We need a new flagship: a five-inch FPV freestyle quadcopter, sold through drone dealers as a premium model. Looks, toughness and easy repair matter more than saving on every part. Plan on 600 a year. It ships wired, without props or battery. We want our own motors this time, because dealers keep asking for bearings and shafts. They must also be able to swap a broken arm with hex keys and a soldering iron, without taking the electronics stack apart.

It takes standard five-inch props with an M5 seat, and I want 15 N of thrust from each rotor. The battery is a six-cell 22.2 V pack of 210 g with an XT60 plug. Pilots also carry an action camera of up to 160 g. The flight camera is the usual 19 mm micro size with an M2 hole in each side, and it should tilt by hand from level to 45 degrees up, with its lens protected. The control boards and the 5.8 GHz video transmitter use the 30.5 mm M3 hole pattern. The 2.4 GHz receiver has two T antennas. Keep it under 500 g without props and battery. With the props off it must drop into our 250 x 250 x 60 mm case.

It lives outdoors on grass, dirt and concrete. A flat landing at 10 g, fully loaded, must do no damage. In a real crash an arm may break, but not the camera or the boards. We're a small drone workshop that cuts, machines and assembles its own parts. Two limits: we have no carbon fibre sheet, and our printers can't run rubbery plastics.

**Design reasoning**

**What the loads come to**

Working mass is 495 g empty. With the 210 g battery, the 160 g action camera and an allowance for props, I design for 0.9 kg. A flat landing at 10 g is then 88 N, or 22 N a corner. Full thrust is 15 N a corner. The battery pushes on its seat with 21 N at 10 g and the action camera on its mount with 16 N. A crash on one corner can put the whole 88 N into one arm.

**Where the motors stand**

A five-inch prop is 127 mm across. I put the motors on a 170 mm square, so neighbouring discs clear each other by 43 mm. The case would allow about 200 mm, but the free arm would grow from 80 to about 101 mm and bend twice as far. At 160 mm the tips would pass 16.5 mm from the centreline, and the camera cage is 17 mm wide there on each side. At 170 mm they pass at 21.5 mm.

The battery goes on top. Underneath, it would take every landing or need tall legs.

**Arms that come off singly**

A frame cut in one piece is lighter, but one broken arm scraps it all. So four separate arms lie between a 2.5 mm bottom plate and a 2 mm middle plate, each held by two M3 screws from below into press nuts. A centre key with four tabs locks the roots together. The notches for these tabs and the slot for the standoff screw both open inward. With two screws out and the standoff screw slackened, an arm slides out sideways. One arm shape, turned over, serves both hands.

Without carbon fibre, the choice is aluminium or a laminate. I take phenolic laminate, routed from sheet. It doesn't short a chafed wire or screen the antenna tied under one arm. An aluminium arm of equal mass would be 2.6 mm thick, and in 6061 it would stay bent at about 4.6 N m. The 5 mm laminate breaks at about 6 N m, taking 100 MPa.

At the 14.8 mm neck, full thrust gives 15 N x 75 mm / 62 mm³ = 18 MPa, and a 22 N landing about 27 MPa. The price is stiffness: at 7 GPa the motor rises about 2.5 mm at full thrust.

**Stack, lid and battery**

The speed controller and flight controller sit on silicone grommets on four studs pressed into the middle plate. The studs end 2 mm below the top plate, which fixes the 25 mm standoffs. The motor wires land 21.1 mm from the centreline, outside the 18.5 mm half-width of the flight controller, so an arm can be resoldered with both boards in place.

The top plate is 2 mm laminate. With 21 N in the middle of its 57 mm span, and about 30 mm of width left beside the windows, it sees 15 MPa. A 2.5 mm rubber pad stands 0.85 mm above the four screw heads that lie on this plate.

**Motors we can open**

Pushing 15 N through a five-inch disc takes about 330 W ideally, or 550 W at 60% efficiency. At 30,000 rpm that is 0.175 N m. A bought 23 x 7 mm stator wound for 1750 rpm/V gives 5.5 mN m an ampere, so 37 A gives 0.2 N m. Unloaded speed at 22.2 V is 38,900 rpm, which leaves room for 30,000 under load.

Complete bought motors would save work but give dealers no spares. Ours have a turned aluminium 7075 base and bell, a mild steel flux ring and a ground stainless shaft in two 4 x 9 x 4 ball bearings. Thrust passes from the shaft through an M2 screw and washer to the lower bearing and its shoulder: 15 N over 2.1 mm² is 7 MPa in the screw. With that screw out, the rotor draws off by hand.

**Something soft to land on**

Each arm tip stands in a TPU shoe, 9 mm deep under the arm, with two horns that overlap the rotor's lower edge by 1.5 mm. At 5 mm, the strap round the antenna under the rear left arm would touch the ground at rest, and the screw heads under the belly at about 5 N a corner. At 2,400 a year a mould pays, and our printers can't run the material. The mould asks for 1 degree of draft and a parting line at the widest section. The motor screws hold the shoe too, so it needs no fixings of its own. Clamped through the TPU, which creeps, they would rely on thread lock, and a loose motor can drop the craft on someone. So each screw passes through a flanged aluminium sleeve that bears on the arm. The metal takes the clamping force, and the flange holds the shoe by a 1 mm lip. Tightened to 0.5 N m, a screw pulls about 830 N, or 72 MPa under the sleeve, where the laminate bears over 150 flatwise.

**A cage round the camera**

Flat laminate sides would be cheap, but the feet need M3 threads in their edges. I mill the sides from 7075 plate, 3.5 mm thick, with inward bosses round the threads. Chin and brow stand out far enough round the lens that a flat wall touches them first, with at least 1.5 mm to spare at any tilt. A cross bar at the top carries the action camera.

The flight camera is squeezed between two printed PA12 cheeks by M2 screws on 60 N disc springs. At a friction of 0.2 and a 5 mm radius that holds about 0.12 N m, against at most 0.013 N m from an 8 g camera at 10 g, and still movable by hand. A peg on each cheek stops it at level and at 45 degrees.

**Antennas and wiring**

One printed PA12 holder on the tail standoffs carries the video antenna, one T antenna and the receiver. The other T antenna lies under the rear left arm. Three 20 AWG wires run along each arm under two hook-and-loop straps. These open by hand, where nylon ties and tape would have to be cut and renewed at each arm swap. They lap on top of the arm, so only one 1.5 mm layer lies under the antenna. Two 12 AWG battery leads are tied to the front left standoff, so a pull on the plug doesn't reach the solder. The plugs to the flight controller have 8, 5, 4 and 3 ways, so none fits another's socket.

Four motors draw 148 A for seconds, at 37 A each, and 80 A lasting, at 20 A each. The XT60 is rated for 180 A and 60 A. A 1.3 Ah pack is empty after a minute at 80 A, but that is 20 A over the plug's lasting rating. Its heating has to be worked out, or the current held to 60 A.

**Building and opening it**

Key and arms go on the bottom plate, then the middle plate, standoffs, shoes and motors, boards, transmitter, tail holder and cage. The top plate comes last, on six screws from above. With these out it slides back 8 mm and lifts off, while the cage stays on its four foot screws.

**Check against the brief**

- Thrust of 15 N: the torque is there on paper; to be tested on a stand.
- Mass under 500 g: not shown, at an estimated 495 g. The parts make 470 g of it, and the wires and the components on the boards about 25 g. The first one gets weighed, and any excess must come off the cage sides.
- Case: met, at about 217 mm wide, 227 mm long over the antenna cup and 57.5 mm high.
- Camera tilt of 0 to 45 degrees: met. Lens cover: met against a flat wall, but a twig or stone can still pass between the sides. Is that enough for you, or is a clear cap worth some loss of picture?
- Battery and action camera loads: 15 of 100 MPa in the top plate and, with 16 N mid-span, 9 of about 270 in the bar; strap grip to be tested. The straps and the action camera's own mount, which clamps on the bar, aren't included; the mount's lever on the bar has yet to be worked out.
- Flat landing at 10 g: strength met on paper, at 27 of 100 MPa; clearance not shown. At 22 N a corner the arms give 3.7 mm. The screw heads under the belly clear the ground by 4.85 mm. The antenna under the rear left arm hangs 5.4 mm clear, and the 1.5 mm strap under it leaves 3.9 mm, under half a millimetre more than it sinks. The give of roots and shoes has to be added, and the sole deepened if it touches. To be tested.
- Crash on one corner: about 106 MPa at the neck, too near the laminate's 100 to say that the arm breaks first. The strength of plates and cage has to be worked out; the safety of camera and boards is to be tested.
- Arm swap: met. The stack stays together and the straps open by hand, so hex keys and a soldering iron are the only tools. The new joints still need a dab of lacquer against rain, and a small bottle with a brush goes with each spare arm.
- Motor spares: met, though the shaft is pressed into the bell and the bearings into the base, so a dealer needs a small press. The shoe and motor come off first to reach the shaft screw.
- Hole patterns, XT60, M5 seat, no carbon fibre, no rubbery prints: met.
- Grass, dirt and concrete: not shown. Grit in the open motors is to be tested, and the laminate's edges need sealing against wet.
- Cost and 600 a year: not costed, nor are the shop hours worked out.

Weak spots:

- The soft arms may trouble the gyro; their resonance has to be worked out. Glass-epoxy of the same thickness is the first remedy, for about a third more arm mass. That is some 20 g, which would have to come off elsewhere.
- Prop tips pass the cage at 4.5 mm, less almost 1 mm at full thrust.
- The speed controller has no heat sink and needs the air of flight. Whether that suffices at 80 A has to be worked out.
- There is no fuse, and the boards are open to rain. A wet short can start a fire, so both boards are to be brushed after soldering with a polyurethane lacquer that can be soldered through, kept off the barometer and out of the sockets. The sockets stay open to water, and the eight-way pair carries battery voltage, so they need a seal. Neither lacquer nor seal is in the model yet.

**Your word on the lens**

The model that follows has no clear cap over the lens. Lens protection stays open, and release waits for your answer.

design.py (build123d, millimetres) builds the pieces and their assembly, and ends with product, the parts list, where each made piece names the folder of its shop programs. Its other words: bodies: what moves as one, the first standing still; joins: how the copies of a body hold; joints: a tree, each at 0 in the pose drawn; holds_by: the pair that keeps a setting, or hand, or load; flexible: thin and springy; stops: copies that meet at the end of a range; cables: drawn only; order: each copy with the way it comes from, and how far; show: about six seconds of the product at work; in_place: wound, tied or threaded where it sits; carries: the load of its use; yearly: how many are made in a year; spec: the ratings, loads, sizes and flows of such a product; drives: what moves each axis; tools: tool points with their payload; balances: it walks, flies, swims or balances. Part 1 of 2:

FILE: design.py
"""Five-inch FPV freestyle quadcopter, as shipped: without propellers and battery. x to the right, y to the nose, z up."""
import math

from build123d import *


# ---------------------------------------------------------------- layout
MOTOR_XY = 85  # true X, 240 from motor to motor across the middle
ARM_ANGLE = 45
ARM_LENGTH = math.hypot(MOTOR_XY, MOTOR_XY)
QUADRANTS = [(1, -1), (1, 1), (-1, 1), (-1, -1)]  # rotors 1 to 4: rear right, front right, front left, rear left
SOLE, BOTTOM_T, ARM_T, MIDDLE_T, TOP_T, PAD_T = 9, 2.5, 5, 2, 2, 2.5  # the soles keep belly and antenna clear when the arms give
STANDOFF_D, STANDOFF_L = 5, 25
Z_BOTTOM, Z_ARM_TOP = SOLE - BOTTOM_T, SOLE + ARM_T
Z_DECK = Z_ARM_TOP + MIDDLE_T
Z_TOP = Z_DECK + STANDOFF_L
Z_ROOF = Z_TOP + TOP_T
TAIL_STANDOFF_L = Z_TOP - SOLE

# ---------------------------------------------------------------- holes, right-hand one of each pair
M3_HOLE, M25_HOLE, M2_HOLE, SPARE_HOLE, PRESS_NUT_HOLE, STUD_HOLE = 3.1, 2.7, 2, 2.5, 4.2, 3
TAP_DRILL = {2: 1.6, 2.5: 2.05, 3: 2.5}
PITCH = {2: 0.4, 2.5: 0.45, 3: 0.5, 5: 0.8}
STACK, STACK_MEDIUM, STACK_SMALL = 30.5, 25.5, 20  # standard board patterns
BAY_Y = -54  # middle of the transmitter bay
ROOT_SCREW, LOBE_SCREW, POST, TAIL_POST = (13, 5.8), (23, 23), (12.5, 28.5), (12.5, -84.5)
REAR_FOOT, FRONT_FOOT = (14.5, 62), (12.5, 83)
KEY_HOLE, NOSE_HOLE, NOSE_M2, MOUNT_HOLE = (5, 7.6), (14.5, 52.5), (5, 36), (14, -63)
TIE_HOLE_Y, TIE_HOLE_D = 43, 7
NOSE_SLOT, NOSE_SLOT_L, NOSE_SLOT_W = (5.3, 63), 14, 5.2

# ---------------------------------------------------------------- plates: right halves as corners (x, y, radius)
BODY_HALF = 16
WAIST = [(21.7, 11.5, 9), (33, 22.8, 7), (24.6, 32.6, 7)]  # from the waist round the lobe of one arm
BOTTOM_HALF = [(6.5, -88.8, 3), (7.8, -94, 3), (BODY_HALF, -94, 3.5), (BODY_HALF, -74, 3), (18.5, -71.5, 3), (18.5, -67, 3), (BODY_HALF, -64.5, 3),
               (BODY_HALF, -43.5, 3), (18.5, -41, 3), (18.5, -36.5, 3), (BODY_HALF, -34, 3), (BODY_HALF, -28.3, 2.5),
               *[(x, -y, r) for x, y, r in WAIST[::-1]], *WAIST,
               (BODY_HALF, 28.3, 2.5), (BODY_HALF, 48, 3), (17.7, 50.5, 3), (17.7, 64, 3), (BODY_HALF, 66.5, 3), (BODY_HALF, 88.6, 3)]
BAY_END_WINDOW = [(0, 8.2, 3), (6.2, 14.2, 3), (6.2, 19.8, 3), (-6.2, 19.8, 3), (-6.2, 14.2, 3)]  # about the middle of the bay
BAY_SIDE_WINDOW = [(2.2, 0, 2.2), (10, -8, 2.2), (10, 8, 2.2)]
MIDDLE_QUARTER = [*WAIST[:2], (25, 31.5, 6), (18.5, 30, 3), (15.5, 33.5, 3)]
MIDDLE_WINDOW = (15, 36, 4)
TOP_FRONT = 32.5
TOP_QUARTER = [(21, 9, 2), (24, 11.5, 2.5), (24, 16, 3), (17.8, 25.5, 5)]
TOP_HALF = [(8, -87, 2), (9.5, -89.3, 2), (BODY_HALF, -89.3, 3.5), (BODY_HALF, -69.5, 3), (18.5, -66.5, 2.5), (18.5, -62, 2.5), (16.5, -59, 3),
            *[(x, -y, r) for x, y, r in TOP_QUARTER[::-1]], *TOP_QUARTER, (17.8, TOP_FRONT, 2.5)]
TOP_WINDOW = [(0, -9, 2), (6, -4, 2), (6, 4, 2), (0, 9, 2), (-6, 4, 2), (-6, -4, 2)]
TOP_WINDOWS_Y = (-34, -12, 10)
PAD_HALF = [(10, -78, 3), (10, -58, 3), (15, -53, 3), (15, -37, 2), (8.8, -32, 2), (8.8, -25, 2), (15, -20, 2), (15, 18, 3), (9, 24, 3)]

# ---------------------------------------------------------------- arms and key
ARM_ROOT_AT, ARM_ROOT_W, ARM_NECK_AT, ARM_NECK_W = 45, 14.8, 106, 13
ARM_CHAMFER = 0.4
ROOT_X, ROOT_PLAY = 8.5, 0.1  # inner edge of a root, and its play against key and neighbour
ROOT_EAR = [(17.5, 31.2, 3), (15, 32.5, 3), (ROOT_X, 32.5, 1)]
POST_SLOT_W = 3.3  # open slot for the standoff screw
NOTCH_Y, NOTCH_W, NOTCH_DEPTH, NOTCH_R = 15, 6, 3, 1.5  # for a tab of the key; it leaves 11 of the root
ARM_PAD = [(-12, ARM_NECK_W / 2, 1.8), (-11.5, 12, 2.5), (0, 13.8, 20), (13.5, 16.5, 5), (17.2, 0, 12)]  # about the motor's axis
MOTOR_PCD, MOTOR_RELIEF = 16, 6.5
KEY_WINDOW_D = 9

# ---------------------------------------------------------------- guards, about the motor's axis with x outward
GUARD_HEEL, GUARD_WAIST = (-15, 15, 6), (0, 17.3, 30)  # corners (x, y, radius)
HORN_AT, HORN_R, FLANK_ANGLE = (11, 12.5), 7, 12
GUARD_DRAFT = 1  # for the mould
HEAD_BORE_D, HEAD_BORE_H, GUARD_HOLE = 7.2, 7.4, 5  # for a flanged sleeve, on which the screw's head seats at this height
FLANGE_D, FLANGE_T, FLANGE_BORE = 7, 0.6, 3.2
SOLE_EDGE = [(0, 2.5), (HEAD_BORE_H / 2, 0.8), (HEAD_BORE_H, 0)]  # (z, inset) up to the widest line, where the mould parts
TOE_H, TOE = 9.2, (28, 7)  # the angle of its two faces from square across the arm, and its radius
HOLLOW = [(TOE_H, TOE), (12.5, (17, 12)), (17, (8, 25)), (23, (3, 60))]  # above the toe the faces fall back between the horns
GUARD_FRONT = [(24, -1, 0), (24, 22, 0), (12, 22, 7), (4.5, 18, 12)]  # (y, z, radius): a horn and the saddle
GUARD_STEP = [(-20, 12.5, 0), (-2.5, 15, 3.5), (-0.5, 26, 0), (-20, 26, 0)]  # (x, z, radius): cut away behind the horns
GUARD_EDGE, GUARD_PLAY, GUARD_BORE, ARM_GATE_W = 0.8, 0.25, 31, 15.6
GUARD_FLOOR, GUARD_BOSS_D = 3, 10  # the sole is hollow round four bosses

# ---------------------------------------------------------------- tail holder, from the middle of the tail standoffs' feet
SLEEVE_D, SLEEVE_PLAY, WEB_BACK, WEB_T = 8, 0.2, -1.8, 2
SLEEVE_BORE, SLEEVE_GRIP, SLEEVE_RIBS, SLEEVE_RIB_W, SLEEVE_RIB_L = 5.3, 0.06, 3, 0.8, 2  # short crush ribs at the top of a free bore
CUP_AT, CUP_RAKE, CUP_D, CUP_L = (-15.8, 20), 58, 20, 17.5
SHOULDER_D, SHOULDER_L = 16.6, 3.4  # cone from the cup to its neck
ANTENNA_D, ANTENNA_L, ANTENNA_EDGE, CUP_PLAY, CUP_DEPTH = 16, 15, 1.5, 0.3, 16
BARB_R, BARB_CATCH = 1, 0.35  # two round barbs in the cup's mouth
PRY_W, PRY_DEPTH = 2.5, 4.5  # cross slot under the antenna's foot, in which a blade is twisted to lift it
NECK = [(-9.8, 14, 38, 16.5), (-1, 11.5, 0, 16.5)]  # sections (y, z, rake, diameter)
COAX_WAY_D, COAX_WAY_RAKE = 8, 25
SHELF_W, SHELF_L, SHELF_T, SHELF_TOP, SHELF_RIB_H = 14, 27, 1.6, 21.6, 7  # for the receiver
LUG_X, LUG_W, LUG_L, LUG_H, LUG_R, LUG_EDGE = 14, 5.6, 16, 9, 4, 1.2
DIPOLE_AT, DIPOLE_D, DIPOLE_HOLE = (-11.5, 3.3), 1.6, 2.2
GATE_W, GATE_H = 15, 6.3  # opening for the T antenna's stem

# ---------------------------------------------------------------- camera cage, corners (y, z, radius)
CAGE_X, CAGE_T, CAGE_BOSS = 13.5, 3.5, 3.5  # inner face, web, and bosses inward of it
CAGE_BACK, CAGE_FILLET = 57.5, 2.2
BEAM_END, BEAM_H, BEAM_HOLE = 25, 7.5, 3.2  # the front standoff's screw clamps the beam's end and the top plate together
Z_BEAM = Z_ROOF + BEAM_H
BAR_AT, BAR_D = (48.5, 53.5), 5
CAGE_RIM = [(87, SOLE, 0), (96.5, 21, 1.5), (94.5, 25.6, 1.5), (88.8, 25.6, 2.2), (85, 37.5, 2.2), (89, 46, 1.5), (89.5, 53, 1.5), (83, 53, 1.5), (75, 49.5, 2.2),
            (54, 49.5, CAGE_FILLET), (52, 57.5, 3), (43, 57.5, 3), (41, Z_BEAM, CAGE_FILLET), (BEAM_END, Z_BEAM, 1.5), (BEAM_END, Z_ROOF, 1.5), (CAGE_BACK, Z_ROOF, CAGE_FILLET),
            (CAGE_BACK, SOLE, 0)]  # from the front foot over chin, brow and beam to the rear foot
WINDOW_R, ARCH_R = 1.5, 2.2
CAGE_OPENING = [(68.5, SOLE, 0), (65.8, 32, WINDOW_R), (69.5, 38.5, WINDOW_R), (75, 39, WINDOW_R), (80, 34, WINDOW_R), (83, 27, WINDOW_R), (78.5, SOLE, 0)]  # between the two legs
Z_ARCH, Z_SILL, SILL_T = 15, (17, 19.3), 1.9  # a sunk sill parts the opening into arch and window; its top at the rear and at the front
CAGE_BEVEL, FACET_W = 1.3, 16
CAGE_FACETS = [((76, 19), (98, 24.5), 5), ((79.5, 7), (96, 28), 22), ((66, 53), (92, 31), 6)]  # jaw, chin and brow: a crease, and the angle at which each falls from it
CAGE_BOSSES = [[(55, 7, 0), (64.8, 7, 0), (64.8, 19, 2), (55, 19, 0)], [(80.3, 7, 0), (97, 7, 0), (97, 19, 0), (82.2, 19, 1), (80.3, 15.8, 2)],
               [(23, 41, 0), (TOP_FRONT, 41, 0), (TOP_FRONT, 53, 0), (23, 53, 0)]]
FOOT_TAP, FOOT_DRILL = 6.4, 7.3
CHEEK_SINK, CHEEK_RIM, CHEEK_PLAY, CHEEK_HOLE, CHEEK_BEVEL = 0.6, 1, 0.25, 2.4, 0.4
RIB_R, RIB_GRIP, RIB_TAPER = 1, 0.1, 6  # crush ribs round the cheek
DISC_D, DISC_BORE, DISC_H, DISC_SEAT_D, DISC_SINK = 4.75, 2.36, 0.3, 5.3, 0.5  # disc spring as pressed, 0.38 high when free
X_DISC = CAGE_X + CAGE_T - CHEEK_SINK - DISC_SINK
PIVOT = (75, 24.5)
CAMERA_TILT, CAMERA_MOST = 20, 45  # as set, and the most
CAMERA_W, CAMERA_BACK, CAMERA_FRONT, LENS_D, LENS_L, CAMERA_TAP = 19, 8, 5.5, 14, 10.5, 4.5  # micro camera standard
CAMERA_SOCKET = (-6, -7)  # (x, z) in its back
TILT_STOP_D, TILT_STOP_L = 4.4, 3.5
POST_TAP, POST_DRILL, POST_CHAMFER = 7.5, 8.5, 0.3

# ---------------------------------------------------------------- motor 2307, heights from the underside of its base
BASE_D, BASE_T, SCALLOP_D, SCALLOP_AT = 22, 4, 12, 13.3
TUBE_D, TUBE_TOP, STATOR_SEAT_D, GLUE_GAP = 11, 14.5, 13, 0.04
BEARING_BORE, BEARING_D, BEARING_W, INNER_RING_D, LAND_D = 4, 9, 4, 5.6, 7.8  # bearing 684
BEARING_SEAT_D = BEARING_D - 0.01
BEARINGS_Z, END_FLOAT = (2, TUBE_TOP - BEARING_W), 0.1  # the washer seats on the shaft's end, and doesn't clamp the balls
SHAFT_FOOT = BEARINGS_Z[0] - END_FLOAT
STATOR_D, STATOR_H, STATOR_Z, TEETH, TOOTH_W, YOKE_D, SHOE_T, SLOT_MOUTH = 23, 7, 6.5, 12, 1.8, 13.6, 0.9, 1.3
COIL_W, END_TURN, LEAD_OUT, LEAD_Z = 3.6, 1.5, 14.5, 1
MAGNETS, MAGNET_W, MAGNET_H, AIR_GAP = 14, 4.4, 7, 0.25
COMB_H, COMB_PLAY = 1.2, 0.1  # the bell's teeth between the magnets
PUTTY_H = 5
BELL_D, RING_T, RING_Z, RING_H, RING_EDGE, SPIGOT_H = 29, 1, 6.5, 8.3, 0.2, 1
BELL_RIM, BELL_INSIDE, BELL_INSIDE_D, SEAT_Z, SEAT_D, SEAT_RISE = 16.2, 15.8, 24.6, 19.5, 12, 0.7
BELL_SHOULDER = (12.8, 17.8)  # radius and height where the rim's bevel meets the crown
BELL_WINDOWS, BELL_WINDOW = 6, [(6.6, -2, 1.4), (10.8, -4.8, 1.4), (12, 0, 6), (10.8, 4.8, 1.4), (6.6, 2, 1.4)]
HUB_BORE, HUB_TIGHT, COLLAR_D, COLLAR_T, STEP_D = 5.2, 0.025, 7, 0.8, 5.4
PROP_THREAD, SHAFT_TOP, SHAFT_BORE, SHAFT_BORE_L, SHAFT_TAP, SHAFT_DRILL = 5, 33, 2.5, 14, 5.6, 6.6  # M5 propeller seat
LEAD_IN, WASHER_T = 0.3, 0.3
Z_MAGNET = RING_Z + RING_H - SPIGOT_H - MAGNET_H
Z_COMB = Z_MAGNET + MAGNET_H - COMB_H
RING_BORE = BELL_D - 2 * RING_T

# ---------------------------------------------------------------- boards and what hangs on them
PCB_T, PCB_HOLE, PCB_CORNER = 1.6, 4, 3
GROMMET_D, GROMMET_LIP, PRESS_NUT_H, THIN_NUT_H, STUD_L = 6, 3, 1.5, 1.5, 25
GROMMET_H = 2 * GROMMET_LIP + PCB_T
Z_GROMMET = Z_DECK + THIN_NUT_H
Z_ESC = Z_GROMMET + GROMMET_LIP
Z_FC = Z_ESC + GROMMET_H
ESC_W, ESC_L, FC_W = 46, 50, 37
PHASE_X, PHASE_YS, PHASE_HOLE, BATTERY_HOLE = 21.1, (2.9, 8.7, 21.2), 1.7, 3.3
BATTERY_PADS, CAPACITOR_PADS = [(-6.8, 21.3), (6.8, 21.3)], [(-3, 23), (3, 23)]  # plus, minus
SOCKET_L, SOCKET_H, PLUG_L, PLUG_NOSE, PLUG_NOSE_H, PLUG_GRIP = 4.25, 2.9, 2, 3, 1.9, 0.04  # JST SH, 1 mm pitch
ESC_SOCKET = (-4.2, -24.2, 180, False)  # middle of the mouth, its turn from facing the nose, and whether it hangs under its board
FC_SOCKETS = {"esc": (-5.6, -17.7, 180, False), "camera": (6, 17.7, 0, False), "receiver": (6, -17.7, 180, True), "video": (6, -17.7, 180, False)}
WAYS = {"stack": 8, "esc": 8, "camera": 3, "receiver": 4, "video": 5}  # no lead fits another's socket
VTX_W, VTX_EAR_D, VTX_BLEND, VTX_T, VTX_COVER, VTX_COVER_H = 33, 7.4, 3, 2.5, (23, 25), 4
VTX_FOOT_D, VTX_FOOT_H = 5.5, 3.5
Z_VTX = SOLE + VTX_FOOT_H
RECEIVER, RECEIVER_Y, TAPE_T = (13, 22, 4), -68.5, 1
RECEIVER_BARE, RECEIVER_PCB_T, UFL_X, UFL_D, UFL_H = 4, 1.2, 3.5, 2, 1.3  # the board's end with two U.FL sockets stands out of the heat shrink
Z_RECEIVER = SOLE + SHELF_TOP + TAPE_T
CAPACITOR_D, CAPACITOR_L, CAPACITOR_AT, CAPACITOR_LEADS = 12.5, 20, (6.6, 37), 5
XT60_W, XT60_T, XT60_L, XT60_PINS = 15.6, 8.1, 16, 7.2  # XT60 standard
XT60_AT = (-23.5, -34.5, 29)

# ---------------------------------------------------------------- antennas, ties and wires
TAIL_SPAN, ARM_SPAN, ARM_ANTENNA_AT, HUB_L, HUB_H, STEM_L = 48, 52, 66.5, 12, 3.6, 8
TIE_W, TIE_T, TIE_HEAD = 2.5, 0.9, (3.6, 4.4, 3.8)
STRAP_W, STRAP_T, STRAP_AT, ANTENNA_STRAP_AT, WIRE_STRAP_AT = 8, 1.5, 64, 59.5, 100.5  # hook-and-loop, opened by hand
WIRE_D, WIRE_PITCH = 1.7, 1.8
ARM_CAP = (9.5, HUB_H)  # length and diameter of the caps on the arm's dipole; the tail's ends are cut square
TAIL_SLIDE = -3.5  # the tail's dipole slides in its lugs
BATTERY_LEAD_D, LEAD_TIE_Z, LEAD_RISE, LEAD_SKEW = 4.3, 30, 25, 5  # 12 AWG; where and how steeply the two leads pass the front left standoff

UP = (Align.CENTER, Align.CENTER, Align.MIN)
DOWN = (Align.CENTER, Align.CENTER, Align.MAX)


# ================================================================ sketch helpers
def outline(corners):
    """The face inside corners (x, y, radius)."""
    with BuildSketch() as shape:
        with BuildLine():
            FilletPolyline(*[c[:2] for c in corners], radius=[c[2] for c in corners], close=True)
        make_face()
    face = shape.face()
    return face if face.normal_at().Z > 0 else -face


def left_and_right(half):
    return half + [(-x, y, r) for x, y, r in half[::-1]]


def both_flanks(half):
    return half + [(x, -y, r) for x, y, r in half[::-1] if y]


def pair(x, y):
    return [(x, y), (-x, y)]


def four(x, y):
    return [(sx * x, sy * y) for sx, sy in QUADRANTS]


def pattern(size, y=0):
    return [(px, y + py) for px, py in four(size / 2, size / 2)]


def along_arm(x, y):
    """A point of the front right quarter of the frame, along and across its arm."""
    turned = Vector(x, y).rotate(Axis.Z, -ARM_ANGLE)
    return turned.X, turned.Y


def arm_width(at):
    return ARM_ROOT_W + (ARM_NECK_W - ARM_ROOT_W) * (at - ARM_ROOT_AT) / (ARM_NECK_AT - ARM_ROOT_AT)


def section(points):
    """Half the section of a round piece, from points (radius, z)."""
    with BuildSketch(Plane.XZ) as shape:
        with BuildLine():
            Polyline(*points, close=True)
        make_face()
    return shape.sketch


def raked(y, z, rake):
    """A plane in the tail holder whose normal rises backward by rake."""
    return Plane((0, y, z), x_dir=(1, 0, 0), z_dir=(0, -math.cos(math.radians(rake)), math.sin(math.radians(rake))))


def thread(d, start, end, male=False):
    return {"male": male, "d": d, "pitch": PITCH[d], "from": start, "to": end}


def make_bottom_plate():
    with BuildPart() as plate:
        with BuildSketch():
            add(outline(left_and_right(BOTTOM_HALF)))
            for window in (outline(BAY_END_WINDOW), outline(BAY_SIDE_WINDOW)):
                with Locations(*[Location((0, BAY_Y), turn) for turn in (0, 180)]):
                    add(window, mode=Mode.SUBTRACT)
            with Locations(pair(*NOSE_SLOT)):
                SlotOverall(NOSE_SLOT_L, NOSE_SLOT_W, rotation=90, mode=Mode.SUBTRACT)
        extrude(amount=BOTTOM_T)
        with Locations(four(*ROOT_SCREW) + four(*LOBE_SCREW) + four(*POST) + pattern(STACK, BAY_Y) + pair(*TAIL_POST) + pair(*REAR_FOOT) + pair(*FRONT_FOOT)):
            Hole(M3_HOLE / 2)
        with Locations(pattern(STACK) + pair(*NOSE_HOLE) + pair(*KEY_HOLE)):
            Hole(SPARE_HOLE / 2)
        with Locations(pattern(STACK_MEDIUM, BAY_Y) + pattern(STACK_SMALL, BAY_Y) + pair(*NOSE_M2)):
            Hole(M2_HOLE / 2)
        with Locations((0, TIE_HOLE_Y)):
            Hole(TIE_HOLE_D / 2)
    return plate.part


def arm_pad():
    return [(ARM_LENGTH + x, y, r) for x, y, r in both_flanks(ARM_PAD)]


def make_arm():
    """Along x from the middle of the frame. Turned over, it serves the other hand."""
    waist_x, waist_y, waist_r = WAIST[0]
    root = [*ROOT_EAR, (ROOT_X, ROOT_PLAY / 2, 1), (waist_x, ROOT_PLAY / 2, 1), (waist_x, waist_y - 0.7, waist_r)]
    with BuildPart() as arm:
        with BuildSketch():
            add(outline([(ARM_ROOT_AT, ARM_ROOT_W / 2, 30), *[(*along_arm(x, y), r) for x, y, r in root], *arm_pad()[::-1]]))
            with Locations(along_arm(POST[0] / 2, POST[1])):
                SlotCenterToCenter(POST[0], POST_SLOT_W, rotation=-ARM_ANGLE, mode=Mode.SUBTRACT)
            with Locations(along_arm(ROOT_X, NOTCH_Y)):
                RectangleRounded(2 * NOTCH_DEPTH, NOTCH_W, NOTCH_R, rotation=-ARM_ANGLE, mode=Mode.SUBTRACT)
        extrude(amount=ARM_T / 2, both=True)
        chamfer(arm.edges().filter_by(Plane.XY), ARM_CHAMFER)
        with Locations(along_arm(*ROOT_SCREW), along_arm(*LOBE_SCREW)):
            Hole(M3_HOLE / 2)
        with Locations((ARM_LENGTH, 0)):
            Hole(MOTOR_RELIEF / 2)
            with PolarLocations(MOTOR_PCD / 2, 4, 45):
                Hole(M3_HOLE / 2)
    return arm.part


def make_centre_key():
    """Its four tabs lie in the notches of the arm roots and tie front to rear."""
    side, near, far = ROOT_X - ROOT_PLAY, NOTCH_Y - NOTCH_W / 2 + ROOT_PLAY, NOTCH_Y + NOTCH_W / 2 - ROOT_PLAY
    quarter = [(side, near - 6, 3), (side - 1.3, near - 3, 3), (side - 1.3, near, 1.3), (side + NOTCH_DEPTH, near, NOTCH_R), (side + NOTCH_DEPTH, far, NOTCH_R)]
    with BuildPart() as key:
        extrude(outline(left_and_right([(x, -y, r) for x, y, r in quarter[::-1]] + quarter)), ARM_T)
        Hole(KEY_WINDOW_D / 2)
        with Locations(pair(*KEY_HOLE)):
            Hole(SPARE_HOLE / 2)
    return key.part


def make_middle_plate():
    with BuildPart() as plate:
        with BuildSketch():
            add(outline(left_and_right([(x, -y, r) for x, y, r in MIDDLE_QUARTER[::-1]] + MIDDLE_QUARTER)))
            RectangleRounded(*MIDDLE_WINDOW, mode=Mode.SUBTRACT)
        extrude(amount=MIDDLE_T)
        with Locations(four(*ROOT_SCREW) + four(*LOBE_SCREW)):
            Hole(PRESS_NUT_HOLE / 2)
        with Locations(pattern(STACK)):
            Hole(STUD_HOLE / 2)
        with Locations(four(*POST)):
            Hole(M3_HOLE / 2)
    return plate.part


def make_top_plate():
    """Six screws from above hold it, and nothing hangs on it: it slides back from under the cage's beams and lifts off.
    The battery straps lie in its waist and behind the rear standoffs."""
    with BuildPart() as plate:
        with BuildSketch():
            add(outline(left_and_right(TOP_HALF)))
            window = outline(TOP_WINDOW)
            with Locations([(0, y) for y in TOP_WINDOWS_Y]):
                add(window, mode=Mode.SUBTRACT)
        extrude(amount=TOP_T)
        with Locations(four(*POST) + pair(*TAIL_POST) + pair(*MOUNT_HOLE)):
            Hole(M3_HOLE / 2)
    return plate.part


def make_battery_pad():
    """Thicker than the screw heads beside it, so that the cells lie on rubber alone."""
    with BuildPart() as pad:
        with BuildSketch():
            add(outline(left_and_right(PAD_HALF)))
            window = outline(TOP_WINDOW)
            with Locations([(0, y) for y in TOP_WINDOWS_Y]):
                add(window, mode=Mode.SUBTRACT)
        extrude(amount=PAD_T)
    return pad.part


def post(d, length, size):
    """A round post with a thread in each end."""
    with BuildPart() as rod:
        Cylinder(d / 2, length, align=UP)
        chamfer(rod.edges().filter_by(GeomType.CIRCLE), POST_CHAMFER)
        with Locations(Location((0, 0, length)), Location((0, 0, 0), (180, 0, 0))):
            Cylinder(size / 2, POST_TAP, align=DOWN, mode=Mode.SUBTRACT)
            Cylinder(TAP_DRILL[size] / 2, POST_DRILL, align=DOWN, mode=Mode.SUBTRACT)
    return rod.part


def post_threads(length, size):
    return [thread(size, (0, 0, 0), (0, 0, POST_TAP)), thread(size, (0, 0, length), (0, 0, length - POST_TAP))]


def make_standoff():
    return post(STANDOFF_D, STANDOFF_L, 3)


def make_tail_standoff():
    return post(STANDOFF_D, TAIL_STANDOFF_L, 3)


def make_cage_bar():
    return post(BAR_D, 2 * CAGE_X, 2.5)


# ================================================================ camera cage; its x is the frame's y, its y the frame's z, and z = 0 is the inner face
def cage_taps(hand):
    """The mouths of the M3 holes in the feet."""
    return [(y, SOLE, hand * (x - CAGE_X)) for x, y in (REAR_FOOT, FRONT_FOOT)]


def beam_hole(hand):
    return POST[1], Z_BEAM, hand * (POST[0] - CAGE_X)


def on_edge(foot, top, z, radius=0):
    """The corner at height z on a straight edge."""
    return foot[0] + (top[0] - foot[0]) * (z - foot[1]) / (top[1] - foot[1]), z, radius


REAR_LEG, FRONT_LEG = CAGE_OPENING[:2], CAGE_OPENING[:-3:-1]
CAGE_OUTLINE = [*CAGE_RIM, REAR_LEG[0], on_edge(*REAR_LEG, Z_ARCH, ARCH_R), on_edge(*FRONT_LEG, Z_ARCH, ARCH_R), FRONT_LEG[0]]
CAGE_WINDOW = [on_edge(*REAR_LEG, Z_SILL[0], WINDOW_R), *CAGE_OPENING[1:-1], on_edge(*FRONT_LEG, Z_SILL[1], WINDOW_R)]
CAGE_BEVELS = [on_edge(*CAGE_RIM[:2], SOLE - 5), *CAGE_RIM[1:-1], (CAGE_BACK, SOLE - 5, 0), on_edge(*REAR_LEG, SOLE - 5), *CAGE_OPENING[1:-1], on_edge(*FRONT_LEG, SOLE - 5)]  # they run out past the feet


def facet_plane(start, end, angle):
    """A facet: x runs along its crease, and y down its slope, away from the window."""
    along = (Vector(end) - Vector(start)).normalized()
    away = along.rotate(Axis.Z, 90)
    away *= math.copysign(1, away.dot(Vector(start) - Vector(PIVOT)))
    normal = Vector(0, 0, 1) + away * math.tan(math.radians(angle))
    return Plane((Vector(start) + Vector(end)) / 2 + Vector(0, 0, CAGE_T), x_dir=away.rotate(Axis.Z, -90), z_dir=normal)


def make_right_cage_side():
    """Two bevelled legs under a brow, with a faceted chin that shields the lens."""
    with BuildPart() as side:
        extrude(outline(CAGE_BEVELS), CAGE_T)
        chamfer(side.edges().group_by(Axis.Z)[-1], CAGE_BEVEL)
        split(bisect_by=Plane.XZ.offset(-SOLE), keep=Keep.BOTTOM)
        with BuildSketch():
            add(outline(CAGE_OUTLINE))
            add(outline(CAGE_WINDOW), mode=Mode.SUBTRACT)
        extrude(amount=SILL_T)
        for start, end, angle in CAGE_FACETS:
            with Locations(facet_plane(start, end, angle)):
                Box(math.dist(start, end), 2 * FACET_W, CAGE_T, align=UP, mode=Mode.SUBTRACT)
        with BuildSketch():
            for boss in CAGE_BOSSES:
                add(outline(boss))
            add(outline(CAGE_OUTLINE), mode=Mode.INTERSECT)
        extrude(amount=-CAGE_BOSS)
        with Locations(BAR_AT):
            Hole(M25_HOLE / 2)
        with Locations(*[Plane(mouth, z_dir=(0, 1, 0)) for mouth in cage_taps(1)]):
            Cylinder(3 / 2, FOOT_TAP, align=UP, mode=Mode.SUBTRACT)
            Cylinder(TAP_DRILL[3] / 2, FOOT_DRILL, align=UP, mode=Mode.SUBTRACT)
        with Locations(Plane(beam_hole(1), z_dir=(0, 1, 0))):
            Hole(BEAM_HOLE / 2, BEAM_H)
    return side.part


def make_left_cage_side():
    with BuildPart() as side:
        mirror(make_right_cage_side(), Plane.XY)
    return side.part


def make_right_cheek():
    """An angular, ribbed plug in the cage's window; its rim bears on the inner face, and the camera on the rim. Its peg meets the camera's top at both ends of the tilt."""
    half = math.radians(CAMERA_MOST / 2)
    reach, plug = (CAMERA_W + TILT_STOP_D) / 2, CAGE_T - CHEEK_SINK
    ribs = [edge.center() for edge in offset(outline(CAGE_WINDOW), RIB_GRIP - RIB_R).edges().filter_by(GeomType.LINE)]
    with BuildPart() as cheek:
        with BuildSketch():
            offset(outline(CAGE_WINDOW), CHEEK_RIM)
        extrude(amount=CAMERA_W / 2 - CAGE_X)
        with BuildSketch():
            offset(outline(CAGE_WINDOW), -CHEEK_PLAY)
        extrude(amount=plug)
        chamfer(cheek.edges().group_by(Axis.Z)[-1], CHEEK_BEVEL)
        with Locations(ribs):
            Cone(RIB_R, RIB_R - SILL_T * math.tan(math.radians(RIB_TAPER)), SILL_T, align=UP)
        with Locations((PIVOT[0] - reach * math.tan(half), PIVOT[1] + reach)):
            Cylinder(TILT_STOP_D / 2, CAGE_X - CAMERA_W / 2 + TILT_STOP_L, align=DOWN)
        with Locations((*PIVOT, plug)):
            CounterBoreHole(CHEEK_HOLE / 2, DISC_SEAT_D / 2, DISC_SINK)
    return cheek.part


def make_left_cheek():
    with BuildPart() as cheek:
        mirror(make_right_cheek(), Plane.XY)
    return cheek.part


# ================================================================ guards and tail
def guard_section(z, inset, toe_angle, toe_r):
    """Heel, waist, horn and toe at one height."""
    flank, toe = math.radians(90 + FLANK_ANGLE), math.radians(toe_angle)
    reach = HORN_R / math.cos((flank - toe) / 2)
    horn = (HORN_AT[0] + reach * math.cos((flank + toe) / 2), HORN_AT[1] + reach * math.sin((flank + toe) / 2), HORN_R)
    shape = outline(both_flanks([GUARD_HEEL, GUARD_WAIST, horn, (horn[0] + horn[1] * math.tan(toe), 0, toe_r)]))
    return Plane.XY.offset(z) * (Face(shape.outer_wire().offset_2d(-inset)) if inset else shape)


def make_motor_guard():
    """A soft shoe round the arm's tip, with two round horns that shield the bell and a wide hollow between them."""
    lean, height = math.tan(math.radians(GUARD_DRAFT)), HOLLOW[-1][0]
    sole = [guard_section(z, inset, *TOE) for z, inset in SOLE_EDGE]
    upper = [guard_section(z, (z - HEAD_BORE_H) * lean, *toe) for z, toe in HOLLOW]
    with BuildPart() as guard:
        loft(sole)
        loft([sole[-1], upper[0]])
        loft(upper)
        extrude(Plane.YZ * outline(left_and_right(GUARD_FRONT)), GUARD_BORE, both=True, mode=Mode.INTERSECT)
        crown = [edge for face in guard.faces() if face.geom_type != GeomType.BSPLINE and face.center().Z > TOE_H for edge in face.edges()]
        fillet([edge for edge in crown if crown.count(edge) == 1], GUARD_EDGE)
        extrude(Plane.XZ * outline(GUARD_STEP), GUARD_BORE, both=True, mode=Mode.SUBTRACT)
        with BuildSketch(Plane.XY.offset(GUARD_FLOOR)):
            offset(outline(both_flanks([(*ARM_PAD[0][:2], 0), *ARM_PAD[1:]])), GUARD_PLAY)
        extrude(amount=height - GUARD_FLOOR, taper=-GUARD_DRAFT, mode=Mode.SUBTRACT)
        with BuildSketch(Plane.XY.offset(SOLE)):
            with Locations((GUARD_HEEL[0], 0)):
                Rectangle(2 * (ARM_PAD[1][0] - GUARD_HEEL[0]), ARM_GATE_W)
        extrude(amount=height, taper=-GUARD_DRAFT, mode=Mode.SUBTRACT)
        with Locations((0, 0, Z_ARM_TOP + BASE_T)):
            Cone(GUARD_BORE / 2, GUARD_BORE / 2 + height * lean, height, align=UP, mode=Mode.SUBTRACT)
        with BuildSketch(Plane.XY.offset(GUARD_FLOOR)):
            with PolarLocations(MOTOR_PCD / 2, 4, 45):
                Circle(GUARD_BOSS_D / 2)
        extrude(amount=SOLE - GUARD_FLOOR, taper=GUARD_DRAFT)
        depth = HEAD_BORE_H + FLANGE_T
        with PolarLocations(MOTOR_PCD / 2, 4, 45):
            Cone(HEAD_BORE_D / 2 + depth * lean, HEAD_BORE_D / 2, depth, align=UP, mode=Mode.SUBTRACT)
            Hole(GUARD_HOLE / 2)
    return guard.part


def make_tail_holder():
    """Two sleeves on the tail standoffs carry the cup of the video antenna, the lugs of a T antenna and the receiver's shelf.
    The cup springs oval to let the antenna past its barbs."""
    height, cup = TAIL_STANDOFF_L - SLEEVE_PLAY, raked(*CUP_AT, CUP_RAKE)
    rise = math.sqrt((ANTENNA_EDGE + BARB_R) ** 2 - (ANTENNA_EDGE + BARB_R - BARB_CATCH) ** 2)
    with BuildPart() as lug:
        extrude(Plane.YZ * outline([(0, 0, 0), (0, LUG_H, 0), (-LUG_L, LUG_H, LUG_R), (-LUG_L, 0, LUG_R - 1)]), LUG_W / 2, both=True)
        fillet([edge for edge in lug.edges().filter_by(Plane.YZ) if edge.center().Y < 0], LUG_EDGE)
    land, wall = (STANDOFF_D - SLEEVE_GRIP) / 2, SLEEVE_BORE / 2 + 0.1
    with BuildPart() as crush_rib:
        revolve(section([(land, 0), (wall, 0), (wall, -2 * SLEEVE_RIB_L), (land, -SLEEVE_RIB_L)]), Axis.Z)
        Box(SLEEVE_D, SLEEVE_RIB_W, height, align=(Align.MIN, Align.CENTER, Align.MAX), mode=Mode.INTERSECT)
    with BuildPart() as holder:
        for plane, d in [(cup.offset(-SHOULDER_L), SHOULDER_D), *[(raked(y, z, rake), d) for y, z, rake, d in NECK]]:
            with BuildSketch(plane):
                Circle(d / 2)
        loft()
        with Locations(cup):
            Cone(SHOULDER_D / 2, CUP_D / 2, SHOULDER_L, align=DOWN)
        with BuildSketch(cup):
            Circle(CUP_D / 2)
        extrude(amount=CUP_L)
        fillet(holder.faces().sort_by(Axis(cup.origin, cup.z_dir))[-1].edges(), 0.8)
        with BuildSketch():
            with Locations((0, WEB_BACK + WEB_T / 2)):
                Rectangle(2 * TAIL_POST[0], WEB_T)
            with Locations(pair(TAIL_POST[0], 0)):
                Circle(SLEEVE_D / 2)
        extrude(amount=height)
        with Locations(pair(LUG_X, 0)):
            add(lug.part)
        with Locations(pair(TAIL_POST[0], 0)):
            Hole(SLEEVE_BORE / 2)
        with Locations([(x, y, height) for x, y in pair(TAIL_POST[0], 0)]):
            with PolarLocations(0, SLEEVE_RIBS, 90):
                add(crush_rib.part)
        with Locations((0, 0, SHELF_TOP)):
            Box(SHELF_W, SHELF_L, SHELF_T, align=(Align.CENTER, Align.MIN, Align.MAX))
        rib = outline([(0, SHELF_TOP - SHELF_T - SHELF_RIB_H, 0), (SHELF_L, SHELF_TOP - SHELF_T, 0), (0, SHELF_TOP - SHELF_T, 0)])
        for side in (1, -1):
            extrude(Plane.YZ.offset(side * (SHELF_W - SHELF_T) / 2) * rib, SHELF_T / 2, both=True)
        with Locations(Plane.YZ * Pos(*DIPOLE_AT)):
            Hole(DIPOLE_HOLE / 2)
        Box(GATE_W, 2 * LUG_L, GATE_H, align=UP, mode=Mode.SUBTRACT)
        with Locations(cup.offset(CUP_L)):
            Cylinder(ANTENNA_D / 2 + CUP_PLAY, CUP_DEPTH, align=DOWN, mode=Mode.SUBTRACT)
        with Locations(cup.offset(CUP_L - CUP_DEPTH + ANTENNA_L - ANTENNA_EDGE + rise)):
            with PolarLocations(ANTENNA_D / 2 - BARB_CATCH + BARB_R, 2):
                Sphere(BARB_R)
        with Locations(cup.offset(CUP_L - CUP_DEPTH) * Pos(0, CUP_D / 2)):
            Box(CUP_D, 2 * PRY_DEPTH, PRY_W, align=DOWN, mode=Mode.SUBTRACT)
        with Locations(raked(*CUP_AT, COAX_WAY_RAKE).offset(5)):
            Cylinder(COAX_WAY_D / 2, 2 * CUP_L, align=DOWN, mode=Mode.SUBTRACT)
    return holder.part


# ================================================================ motor
def base_profile():
    low, high, r, c = BEARINGS_Z[0] + BEARING_W, BEARINGS_Z[1], (TUBE_D - GLUE_GAP) / 2, LEAD_IN
    seat = BEARING_SEAT_D / 2
    return [(seat + c, 0), (BASE_D / 2 - c, 0), (BASE_D / 2, c), (BASE_D / 2, BASE_T - c), (BASE_D / 2 - c, BASE_T), (STATOR_SEAT_D / 2, BASE_T),
            (STATOR_SEAT_D / 2, STATOR_Z), (r, STATOR_Z), (r, TUBE_TOP - c), (r - c, TUBE_TOP), (seat + c, TUBE_TOP), (seat, TUBE_TOP - c),
            (seat, high), (LAND_D / 2, high), (LAND_D / 2, low), (seat, low), (seat, c)]


def make_motor_base():
    with BuildPart() as base:
        revolve(section(base_profile()), Axis.Z)
        with PolarLocations(SCALLOP_AT, 4):
            Hole(SCALLOP_D / 2)
        with PolarLocations(MOTOR_PCD / 2, 4, 45):  # standard 16 mm motor pattern, M3
            Cylinder(3 / 2, BASE_T, align=UP, mode=Mode.SUBTRACT)
    return base.part


def bell_profile():
    joint, spigot, c = RING_Z + RING_H, (RING_BORE - GLUE_GAP) / 2, LEAD_IN
    return [(HUB_BORE / 2 + c, BELL_INSIDE), (BELL_INSIDE_D / 2, BELL_INSIDE), (BELL_INSIDE_D / 2, Z_COMB), (spigot - c, Z_COMB),
            (spigot, Z_COMB + c), (spigot, joint), (BELL_D / 2, joint), (BELL_D / 2, BELL_RIM), BELL_SHOULDER, (SEAT_D / 2, SEAT_Z - SEAT_RISE),
            (SEAT_D / 2, SEAT_Z), (HUB_BORE / 2, SEAT_Z), (HUB_BORE / 2, BELL_INSIDE + c)]


def make_motor_bell():
    """Its spigot ends in a comb, whose fourteen slots space the magnets and stop them."""
    with BuildPart() as bell:
        revolve(section(bell_profile()), Axis.Z)
        window = outline(BELL_WINDOW)
        with BuildSketch():
            with PolarLocations(0, BELL_WINDOWS):
                add(window)
        extrude(amount=SEAT_Z, mode=Mode.SUBTRACT)
        with Locations((0, 0, Z_COMB)):
            with PolarLocations(RING_BORE / 2, MAGNETS):
                Box(MAGNET_W, MAGNET_W + COMB_PLAY, COMB_H, align=UP, mode=Mode.SUBTRACT)
    return bell.part


def make_flux_ring():
    with BuildPart() as ring:
        with BuildSketch(Plane.XY.offset(RING_Z)):
            Circle(BELL_D / 2)
            Circle(RING_BORE / 2, mode=Mode.SUBTRACT)
        extrude(amount=RING_H)
        chamfer(ring.edges().filter_by(GeomType.CIRCLE).group_by(Axis.Z)[0], RING_EDGE)
    return ring.part


def shaft_profile():
    low, seat, c = SHAFT_FOOT, (HUB_BORE + HUB_TIGHT) / 2, LEAD_IN
    return [(0, low), (BEARING_BORE / 2 - c, low), (BEARING_BORE / 2, low + c), (BEARING_BORE / 2, TUBE_TOP), (STEP_D / 2, TUBE_TOP), (STEP_D / 2, BELL_INSIDE - COLLAR_T),
            (COLLAR_D / 2, BELL_INSIDE - COLLAR_T), (COLLAR_D / 2, BELL_INSIDE), (seat, BELL_INSIDE), (seat, SEAT_Z - 0.5), (PROP_THREAD / 2, SEAT_Z - 0.1),
            (PROP_THREAD / 2, SHAFT_TOP - 0.6), (PROP_THREAD / 2 - 0.6, SHAFT_TOP), (0, SHAFT_TOP)]


def make_motor_shaft():
    with BuildPart() as shaft:
        revolve(section(shaft_profile()), Axis.Z)
        with Locations((0, 0, SHAFT_TOP)):
            Cylinder(SHAFT_BORE / 2, SHAFT_BORE_L, align=DOWN, mode=Mode.SUBTRACT)
        with Locations((0, 0, SHAFT_FOOT)):
            Cylinder(2 / 2, SHAFT_TAP, align=UP, mode=Mode.SUBTRACT)
            Cylinder(TAP_DRILL[2] / 2, SHAFT_DRILL, align=UP, mode=Mode.SUBTRACT)
    return shaft.part


def make_magnet():
    with BuildPart() as magnet:
        with BuildSketch():
            Circle(RING_BORE / 2 - GLUE_GAP / 2)
            Circle(STATOR_D / 2 + AIR_GAP, mode=Mode.SUBTRACT)
            Rectangle(BELL_D, MAGNET_W, align=(Align.MIN, Align.CENTER), mode=Mode.INTERSECT)
        extrude(amount=MAGNET_H)
    return magnet.part


def make_balancing_putty():
    """A dab between two magnets. The glued rotor is spun on a balancer and trimmed to G6.3, 0.03 g mm; place and amount differ from rotor to rotor."""
    with BuildPart() as putty:
        with BuildSketch():
            Circle(RING_BORE / 2 - GLUE_GAP / 2)
            Circle(BELL_INSIDE_D / 2, mode=Mode.SUBTRACT)
            Rectangle(BELL_D, math.pi * BELL_INSIDE_D / MAGNETS - MAGNET_W - 2 * COMB_PLAY, align=(Align.MIN, Align.CENTER), rotation=180 / MAGNETS, mode=Mode.INTERSECT)
        extrude(amount=PUTTY_H)
    return putty.part


def make_stator_core():
    with BuildPart() as core:
        with BuildSketch(Plane.XY.offset(STATOR_Z)):
            Circle(STATOR_D / 2)
            Circle(STATOR_D / 2 - SHOE_T, mode=Mode.SUBTRACT)
            with PolarLocations(STATOR_D / 2, TEETH, 180 / TEETH):
                Rectangle(4 * SHOE_T, SLOT_MOUTH, mode=Mode.SUBTRACT)
            with PolarLocations(0, TEETH):
                Rectangle((STATOR_D - SHOE_T) / 2, TOOTH_W, align=(Align.MIN, Align.CENTER))
            Circle(YOKE_D / 2)
            Circle(TUBE_D / 2, mode=Mode.SUBTRACT)
        extrude(amount=STATOR_H)
    return core.part


def make_stator_winding():
    """Twelve coils, the ring of their links, and the sleeve in which the three leads leave."""
    inner, outer = YOKE_D / 2 + 0.2, STATOR_D / 2 - SHOE_T - 0.1
    low, high = LEAD_Z - WIRE_PITCH / 2, LEAD_Z + WIRE_PITCH / 2
    with BuildPart() as coil:
        with BuildSketch(Plane.YZ.offset(inner)):
            with Locations((0, STATOR_Z + STATOR_H / 2)):
                RectangleRounded(COIL_W, STATOR_H + 2 * END_TURN, END_TURN)
                Rectangle(TOOTH_W, STATOR_H, mode=Mode.SUBTRACT)
        extrude(amount=outer - inner - 0.2)
    with BuildPart() as winding:
        with PolarLocations(0, TEETH):
            add(coil.part)
        with BuildSketch(Plane.XY.offset(STATOR_Z - END_TURN + 0.3)):
            Circle(inner + 1.5)
            Circle(inner + 0.5, mode=Mode.SUBTRACT)
        extrude(amount=0.8)
        extrude(Plane.XZ * outline([(-8.9, low, 1), (-LEAD_OUT, low, 0), (-LEAD_OUT, high, 0), (-10.2, high, 1), (-10.2, 5.4, 0), (-8.9, 5.4, 0)]), 1.5 * WIRE_PITCH, both=True)
    return winding.part


def ring(outside, bore, height):
    with BuildPart() as part:
        Cylinder(outside / 2, height, align=UP)
        Hole(bore / 2)
    return part.part


def make_outer_ring():
    return ring(BEARING_D, INNER_RING_D + 0.1, BEARING_W)


def make_inner_ring():
    return ring(INNER_RING_D, BEARING_BORE, BEARING_W)


def make_shaft_washer():
    return ring(5, 2.2, WASHER_T)


def make_disc_spring():
    return ring(DISC_D, DISC_BORE, DISC_H)


# ================================================================ boards, bare
def board(width, length):
    with BuildPart() as pcb:
        with BuildSketch():
            RectangleRounded(width, length, PCB_CORNER)
        extrude(amount=PCB_T)
        with Locations(pattern(STACK)):
            Hole(PCB_HOLE / 2)
    return pcb.part


def make_speed_controller():
    with BuildPart() as pcb:
        add(board(ESC_W, ESC_L))
        with Locations(BATTERY_PADS):
            Hole(BATTERY_HOLE / 2)
        with Locations([at for y in PHASE_YS for at in four(PHASE_X, y)]):
            Hole(PHASE_HOLE / 2)
    return pcb.part


def make_flight_controller():
    return board(FC_W, FC_W)


# ================================================================ bought units
def make_grommet():
    with BuildPart() as grommet:
        Cylinder(GROMMET_D / 2, GROMMET_H, align=UP)
        chamfer(grommet.edges().filter_by(GeomType.CIRCLE), 0.4)
        with Locations((0, 0, GROMMET_LIP)):
            add(ring(GROMMET_D + 1, PCB_HOLE, PCB_T), mode=Mode.SUBTRACT)
        Hole(M3_HOLE / 2)
    return grommet.part


def plug_nose(ways, grip=0):
    """The keyed section of a JST SH plug, in the plane of the socket's mouth."""
    with BuildSketch(Plane.XZ) as nose:
        with Locations((0, SOCKET_H / 2)):
            Rectangle(ways + 0.4 + grip, PLUG_NOSE_H)
        with Locations((0, SOCKET_H / 2 - 0.5)):
            Rectangle(ways + 1, 0.6)
    return nose.sketch


def make_socket(ways):
    with BuildPart() as socket:
        Box(ways + 2, SOCKET_L, SOCKET_H, align=(Align.CENTER, Align.MAX, Align.MIN))
        extrude(plug_nose(ways), PLUG_NOSE, mode=Mode.SUBTRACT)
    return socket.part


def make_plug(ways):
    with BuildPart() as plug:
        with Locations((0, PLUG_L / 2, SOCKET_H / 2)):
            Box(ways + 1.6, PLUG_L, SOCKET_H - 0.4)
        extrude(plug_nose(ways, PLUG_GRIP), PLUG_NOSE)
    return plug.part

def make_video_transmitter():
    """Its case stands on four low feet, tapped M3 on the standard 30.5 pattern, and air passes under it."""
    with BuildPart() as unit:
        with BuildSketch() as base:
            Rectangle(VTX_W, VTX_W)
            with Locations(pattern(STACK)):
                Circle(VTX_EAR_D / 2)
            fillet([corner for corner in base.vertices() if abs(max(abs(corner.X), abs(corner.Y)) - VTX_W / 2) < 0.01], VTX_BLEND)
        extrude(amount=VTX_T)
        with Locations(pattern(STACK)):
            Cylinder(VTX_FOOT_D / 2, VTX_FOOT_H, align=DOWN)
            Hole(3 / 2)
        with BuildSketch(Plane.XY.offset(VTX_T)):
            add(outline([(x, y, 4) for x, y in four(VTX_COVER[0] / 2, VTX_COVER[1] / 2)]))
        extrude(amount=VTX_COVER_H)
        with Locations((0, 0, VTX_T + VTX_COVER_H)):  # cooling ribs
            with GridLocations(2.6, 0, 7, 1):
                Box(1.3, VTX_COVER[1] - 5, 1.5, align=DOWN, mode=Mode.SUBTRACT)
        with Locations((0, -VTX_W / 2, VTX_T)):  # MMCX antenna socket
            Box(3.6, 4.5, 3.6, align=(Align.CENTER, Align.MIN, Align.MIN))
    return unit.part


def make_receiver():
    with BuildPart() as unit:
        with Locations((0, RECEIVER_BARE / 2)):
            Box(RECEIVER[0], RECEIVER[1] - RECEIVER_BARE, RECEIVER[2], align=UP)
        fillet(unit.edges().filter_by(Axis.Y), 1.2)
        Box(RECEIVER[0] - 2, RECEIVER[1], RECEIVER_PCB_T, align=UP)
        with Locations([(x, y, RECEIVER_PCB_T) for x, y in pair(UFL_X, (RECEIVER_BARE - RECEIVER[1]) / 2)]):
            Cylinder(UFL_D / 2, UFL_H, align=UP)
    return unit.part


def make_foam_tape():
    with BuildPart() as tape:
        Box(RECEIVER[0] - 3, RECEIVER[1] - 2, TAPE_T, align=DOWN)
    return tape.part


def camera_socket():
    """The mouth of the socket in the camera's back."""
    return Pos(CAMERA_SOCKET[0], -CAMERA_BACK, CAMERA_SOCKET[1]) * Rot(0, 0, 180)


def make_camera():
    """Its pivot is the x axis, and it looks along y."""
    with BuildPart() as camera:
        with BuildSketch(Plane.XZ.offset(CAMERA_BACK)):
            RectangleRounded(CAMERA_W, CAMERA_W, 2)
        extrude(amount=-CAMERA_BACK - CAMERA_FRONT)
        front = CAMERA_FRONT + LENS_L
        revolve(Rot(-90, 0, 0) * section([(0, CAMERA_FRONT), (LENS_D / 2 - 1, CAMERA_FRONT), (LENS_D / 2 - 1, front - 5), (LENS_D / 2, front - 5), (LENS_D / 2, front - 0.5),
                                          (LENS_D / 2 - 0.5, front), (LENS_D / 2 - 2, front), (LENS_D / 2 - 2.5, front - 1), (0, front - 0.3)]), Axis.Y)
        with Locations(*[Plane((side * CAMERA_W / 2, 0, 0), z_dir=(side, 0, 0)) for side in (1, -1)]):
            Cylinder(2 / 2, CAMERA_TAP, align=DOWN, mode=Mode.SUBTRACT)
        extrude(camera_socket() * plug_nose(WAYS["camera"]), PLUG_NOSE, mode=Mode.SUBTRACT)
    return camera.part


def make_capacitor():
    """Along y from its lead end."""
    with BuildPart() as can:
        with BuildSketch(Plane.XZ):
            Circle(CAPACITOR_D / 2)
        extrude(amount=-CAPACITOR_L)
        fillet(can.edges().filter_by(GeomType.CIRCLE), 0.6)
        with BuildSketch(Plane.XZ):
            with Locations(pair(CAPACITOR_LEADS / 2, 0)):
                Circle(0.4)
        extrude(amount=2.2)
    return can.part


def make_battery_plug():
    """XT60, male, along z from its solder end; the two cut corners key it."""
    w, t = XT60_W / 2, XT60_T / 2
    shell = outline([(-t, -w, 0.7), (t, -w, 0.7), (t, w - 2.6, 0.7), (t - 2.6, w, 0.7), (2.6 - t, w, 0.7), (-t, w - 2.6, 0.7)])
    with BuildPart() as plug:
        extrude(shell, XT60_L)
        with BuildSketch(Plane.XY.offset(XT60_L)):
            offset(shell, -0.6)
        extrude(amount=-XT60_L / 2, mode=Mode.SUBTRACT)
        with GridLocations(0, XT60_PINS, 1, 2):
            Cylinder(3.5 / 2, XT60_L - 1, align=UP)
    return plug.part


def make_video_antenna():
    with BuildPart() as antenna:
        Cylinder(ANTENNA_D / 2, ANTENNA_L, align=UP)
        fillet(antenna.edges().filter_by(GeomType.CIRCLE), ANTENNA_EDGE)
    return antenna.part


def dipole(length):
    """A T antenna: the dipole along x, its stem toward y."""
    with BuildPart() as antenna:
        with BuildSketch():
            add(outline(left_and_right([(3, -2.9, 8), (HUB_L / 2, -2, 1), (HUB_L / 2, 2, 1), (2, 2.9, 0.8), (2, STEM_L, 0.8)])))
        extrude(amount=HUB_H / 2, both=True)
        fillet(antenna.edges().filter_by(Plane.XY), 0.7)
        Cylinder(DIPOLE_D / 2, length, rotation=(0, 90, 0))
    return antenna.part


def make_tail_antenna():
    return dipole(TAIL_SPAN)


def make_arm_antenna():
    between_caps = ARM_SPAN - ARM_CAP[0]
    with BuildPart() as antenna:
        add(dipole(between_caps))
        with BuildSketch():
            with Locations(pair(between_caps / 2, 0)):
                SlotOverall(*ARM_CAP)
            split(bisect_by=Plane.XZ)
        revolve(axis=Axis.X)
    return antenna.part


def strap(inside, width, thick, head=None):
    """A band drawn tight round the face inside, with its head at a point."""
    with BuildPart() as band:
        with BuildSketch():
            offset(inside, thick)
            add(inside, mode=Mode.SUBTRACT)
        extrude(amount=width / 2, both=True)
        if head:
            with BuildSketch():
                with Locations(head):
                    RectangleRounded(*TIE_HEAD[:2], 0.6)
            extrude(amount=TIE_HEAD[2] / 2, both=True)
    return band.part


def round_arm(at, width, under=()):
    """The section of an arm with its three wires on top, from the arm's underside."""
    w, wires = arm_width(at - width / 2) / 2, 1.5 * WIRE_PITCH + 0.1
    return outline(left_and_right([*under, (w, 0, 0), (w, ARM_T, 0), (wires, ARM_T + WIRE_PITCH + 0.1, 0)]))


def hook_strap(inside):
    """A hook-and-loop strap drawn tight round the face inside, with its ends lapped over the top of the arm."""
    with BuildPart() as band:
        add(strap(inside, STRAP_W, STRAP_T))
        with BuildSketch():
            offset(inside, 2 * STRAP_T)
            with Locations((0, ARM_T / 2)):
                Rectangle(4 * ARM_ROOT_W, 4 * ARM_T, align=(Align.CENTER, Align.MIN), mode=Mode.INTERSECT)
            add(inside, mode=Mode.SUBTRACT)
        extrude(amount=STRAP_W / 2, both=True)
    return band.part


def make_arm_strap():
    return hook_strap(round_arm(STRAP_AT, STRAP_W))


def make_antenna_strap():
    """It holds the antenna's stem under the arm too."""
    return hook_strap(round_arm(ANTENNA_STRAP_AT, STRAP_W, [(2, -HUB_H, 0)]))


def make_wire_strap():
    return hook_strap(round_arm(WIRE_STRAP_AT, STRAP_W))


def make_nose_tie():
    """Through the nose hole, round the plate's edge and over the capacitor; from the plate's underside."""
    x, r = CAPACITOR_AT[0], CAPACITOR_D / 2
    top, hole = BOTTOM_T + 2 * r + 0.02, (TIE_HOLE_D - 0.6) / 2
    inside = outline([(hole, BOTTOM_T, 0), (hole, 0, 0), (BODY_HALF, 0, 0), (BODY_HALF, BOTTOM_T, 0), (x + 0.68 * r, top, r), (x - r, top, r - 0.1), (x - r, BOTTOM_T + 0.68 * r, r - 0.1)])
    return strap(inside, TIE_W, TIE_T, (BODY_HALF + TIE_HEAD[0] / 2 + 0.3, 0.8))


def make_lead_tie():
    """Slantwise round a standoff, at the origin, and the two battery leads that cross behind it."""
    post, lead = STANDOFF_D / 2, STANDOFF_D / 2 + BATTERY_LEAD_D
    inside = outline(left_and_right([(8, -lead - 0.2, 2.2), (2.8, post, 2)]))
    return strap(inside, TIE_W, TIE_T, (0, post + TIE_HEAD[1] / 2 + 0.3))


# ================================================================ standard parts
def screw(d, length, head, key, depth):
    with BuildPart() as part:
        revolve(head, Axis.Z)
        revolve(section([(0, 0), (d / 2, 0), (d / 2, 0.12 * d - length), (0.38 * d, -length), (0, -length)]), Axis.Z)
        with BuildSketch(part.faces().sort_by(Axis.Z)[-1]):
            RegularPolygon(key / 2, 6, major_radius=False)
        extrude(amount=-depth, mode=Mode.SUBTRACT)
    return part.part


def make_button_screw(length):
    """ISO 7380, M3."""
    with BuildSketch(Plane.XZ) as head:
        with BuildLine():
            Polyline((1.3, 1.65), (0, 1.65), (0, 0), (2.85, 0), (2.85, 0.25))
            RadiusArc((2.85, 0.25), (1.3, 1.65), -3)
        make_face()
    return screw(3, length, head.sketch, 2, 1.1)


def make_cap_screw(d, length):
    """ISO 4762."""
    across, key = {2: (3.8, 1.5), 2.5: (4.5, 2), 3: (5.5, 2.5)}[d]
    return screw(d, length, section([(0, 0), (across / 2, 0), (across / 2, 0.9 * d), (across / 2 - 0.1 * d, d), (0, d)]), key, 0.55 * d)


def make_lock_nut():
    """ISO 10511, M3."""
    with BuildPart() as nut:
        with BuildSketch():
            RegularPolygon(5.5 / 2, 6, major_radius=False)
        extrude(amount=2.4)
        Cylinder(5.2 / 2, 4, align=UP)
        fillet(nut.edges().group_by(Axis.Z)[-1], 0.5)
        Hole(3 / 2)
    return nut.part


def make_thin_nut():
    """ISO 4035, M3."""
    with BuildPart() as nut:
        with BuildSketch():
            RegularPolygon(5.5 / 2, 6, major_radius=False)
        extrude(amount=THIN_NUT_H)
        Hole(3 / 2)
    return nut.part


def make_board_stud():
    """A press-in stud, M3, whose head lies flush in the plate."""
    with BuildPart() as stud:
        Cylinder(3 / 2, STUD_L, align=UP)
        chamfer(stud.edges().group_by(Axis.Z)[-1], 0.36)
    return stud.part


def make_guard_sleeve():
    """Its flange lies under the shoe's lip, and its end bears on the arm."""
    with BuildPart() as sleeve:
        Cylinder(FLANGE_D / 2, FLANGE_T, align=UP)
        Cylinder(GUARD_HOLE / 2, SOLE - HEAD_BORE_H, align=UP)
        Hole(FLANGE_BORE / 2)
    return sleeve.part


def make_press_nut():
    with BuildPart() as nut:
        Cylinder(6.3 / 2, PRESS_NUT_H, align=UP)
        Cylinder(PRESS_NUT_HOLE / 2, 0.9, align=DOWN)
        Hole(3 / 2)
    return nut.part


# ================================================================ places
FLIP = Rot(180, 0, 0)
ARMS = [Rot(0, 0, math.degrees(math.atan2(sy, sx))) for sx, sy in QUADRANTS]
MOTORS = [arm * Pos(ARM_LENGTH, 0, Z_ARM_TOP) for arm in ARMS]
TAIL = Pos(0, TAIL_POST[1], SOLE)
CAMERA = Pos(0, *PIVOT) * Rot(CAMERA_TILT, 0, 0)
RIGHT, LEFT = Plane.YZ.offset(CAGE_X).location, Plane.YZ.offset(-CAGE_X).location
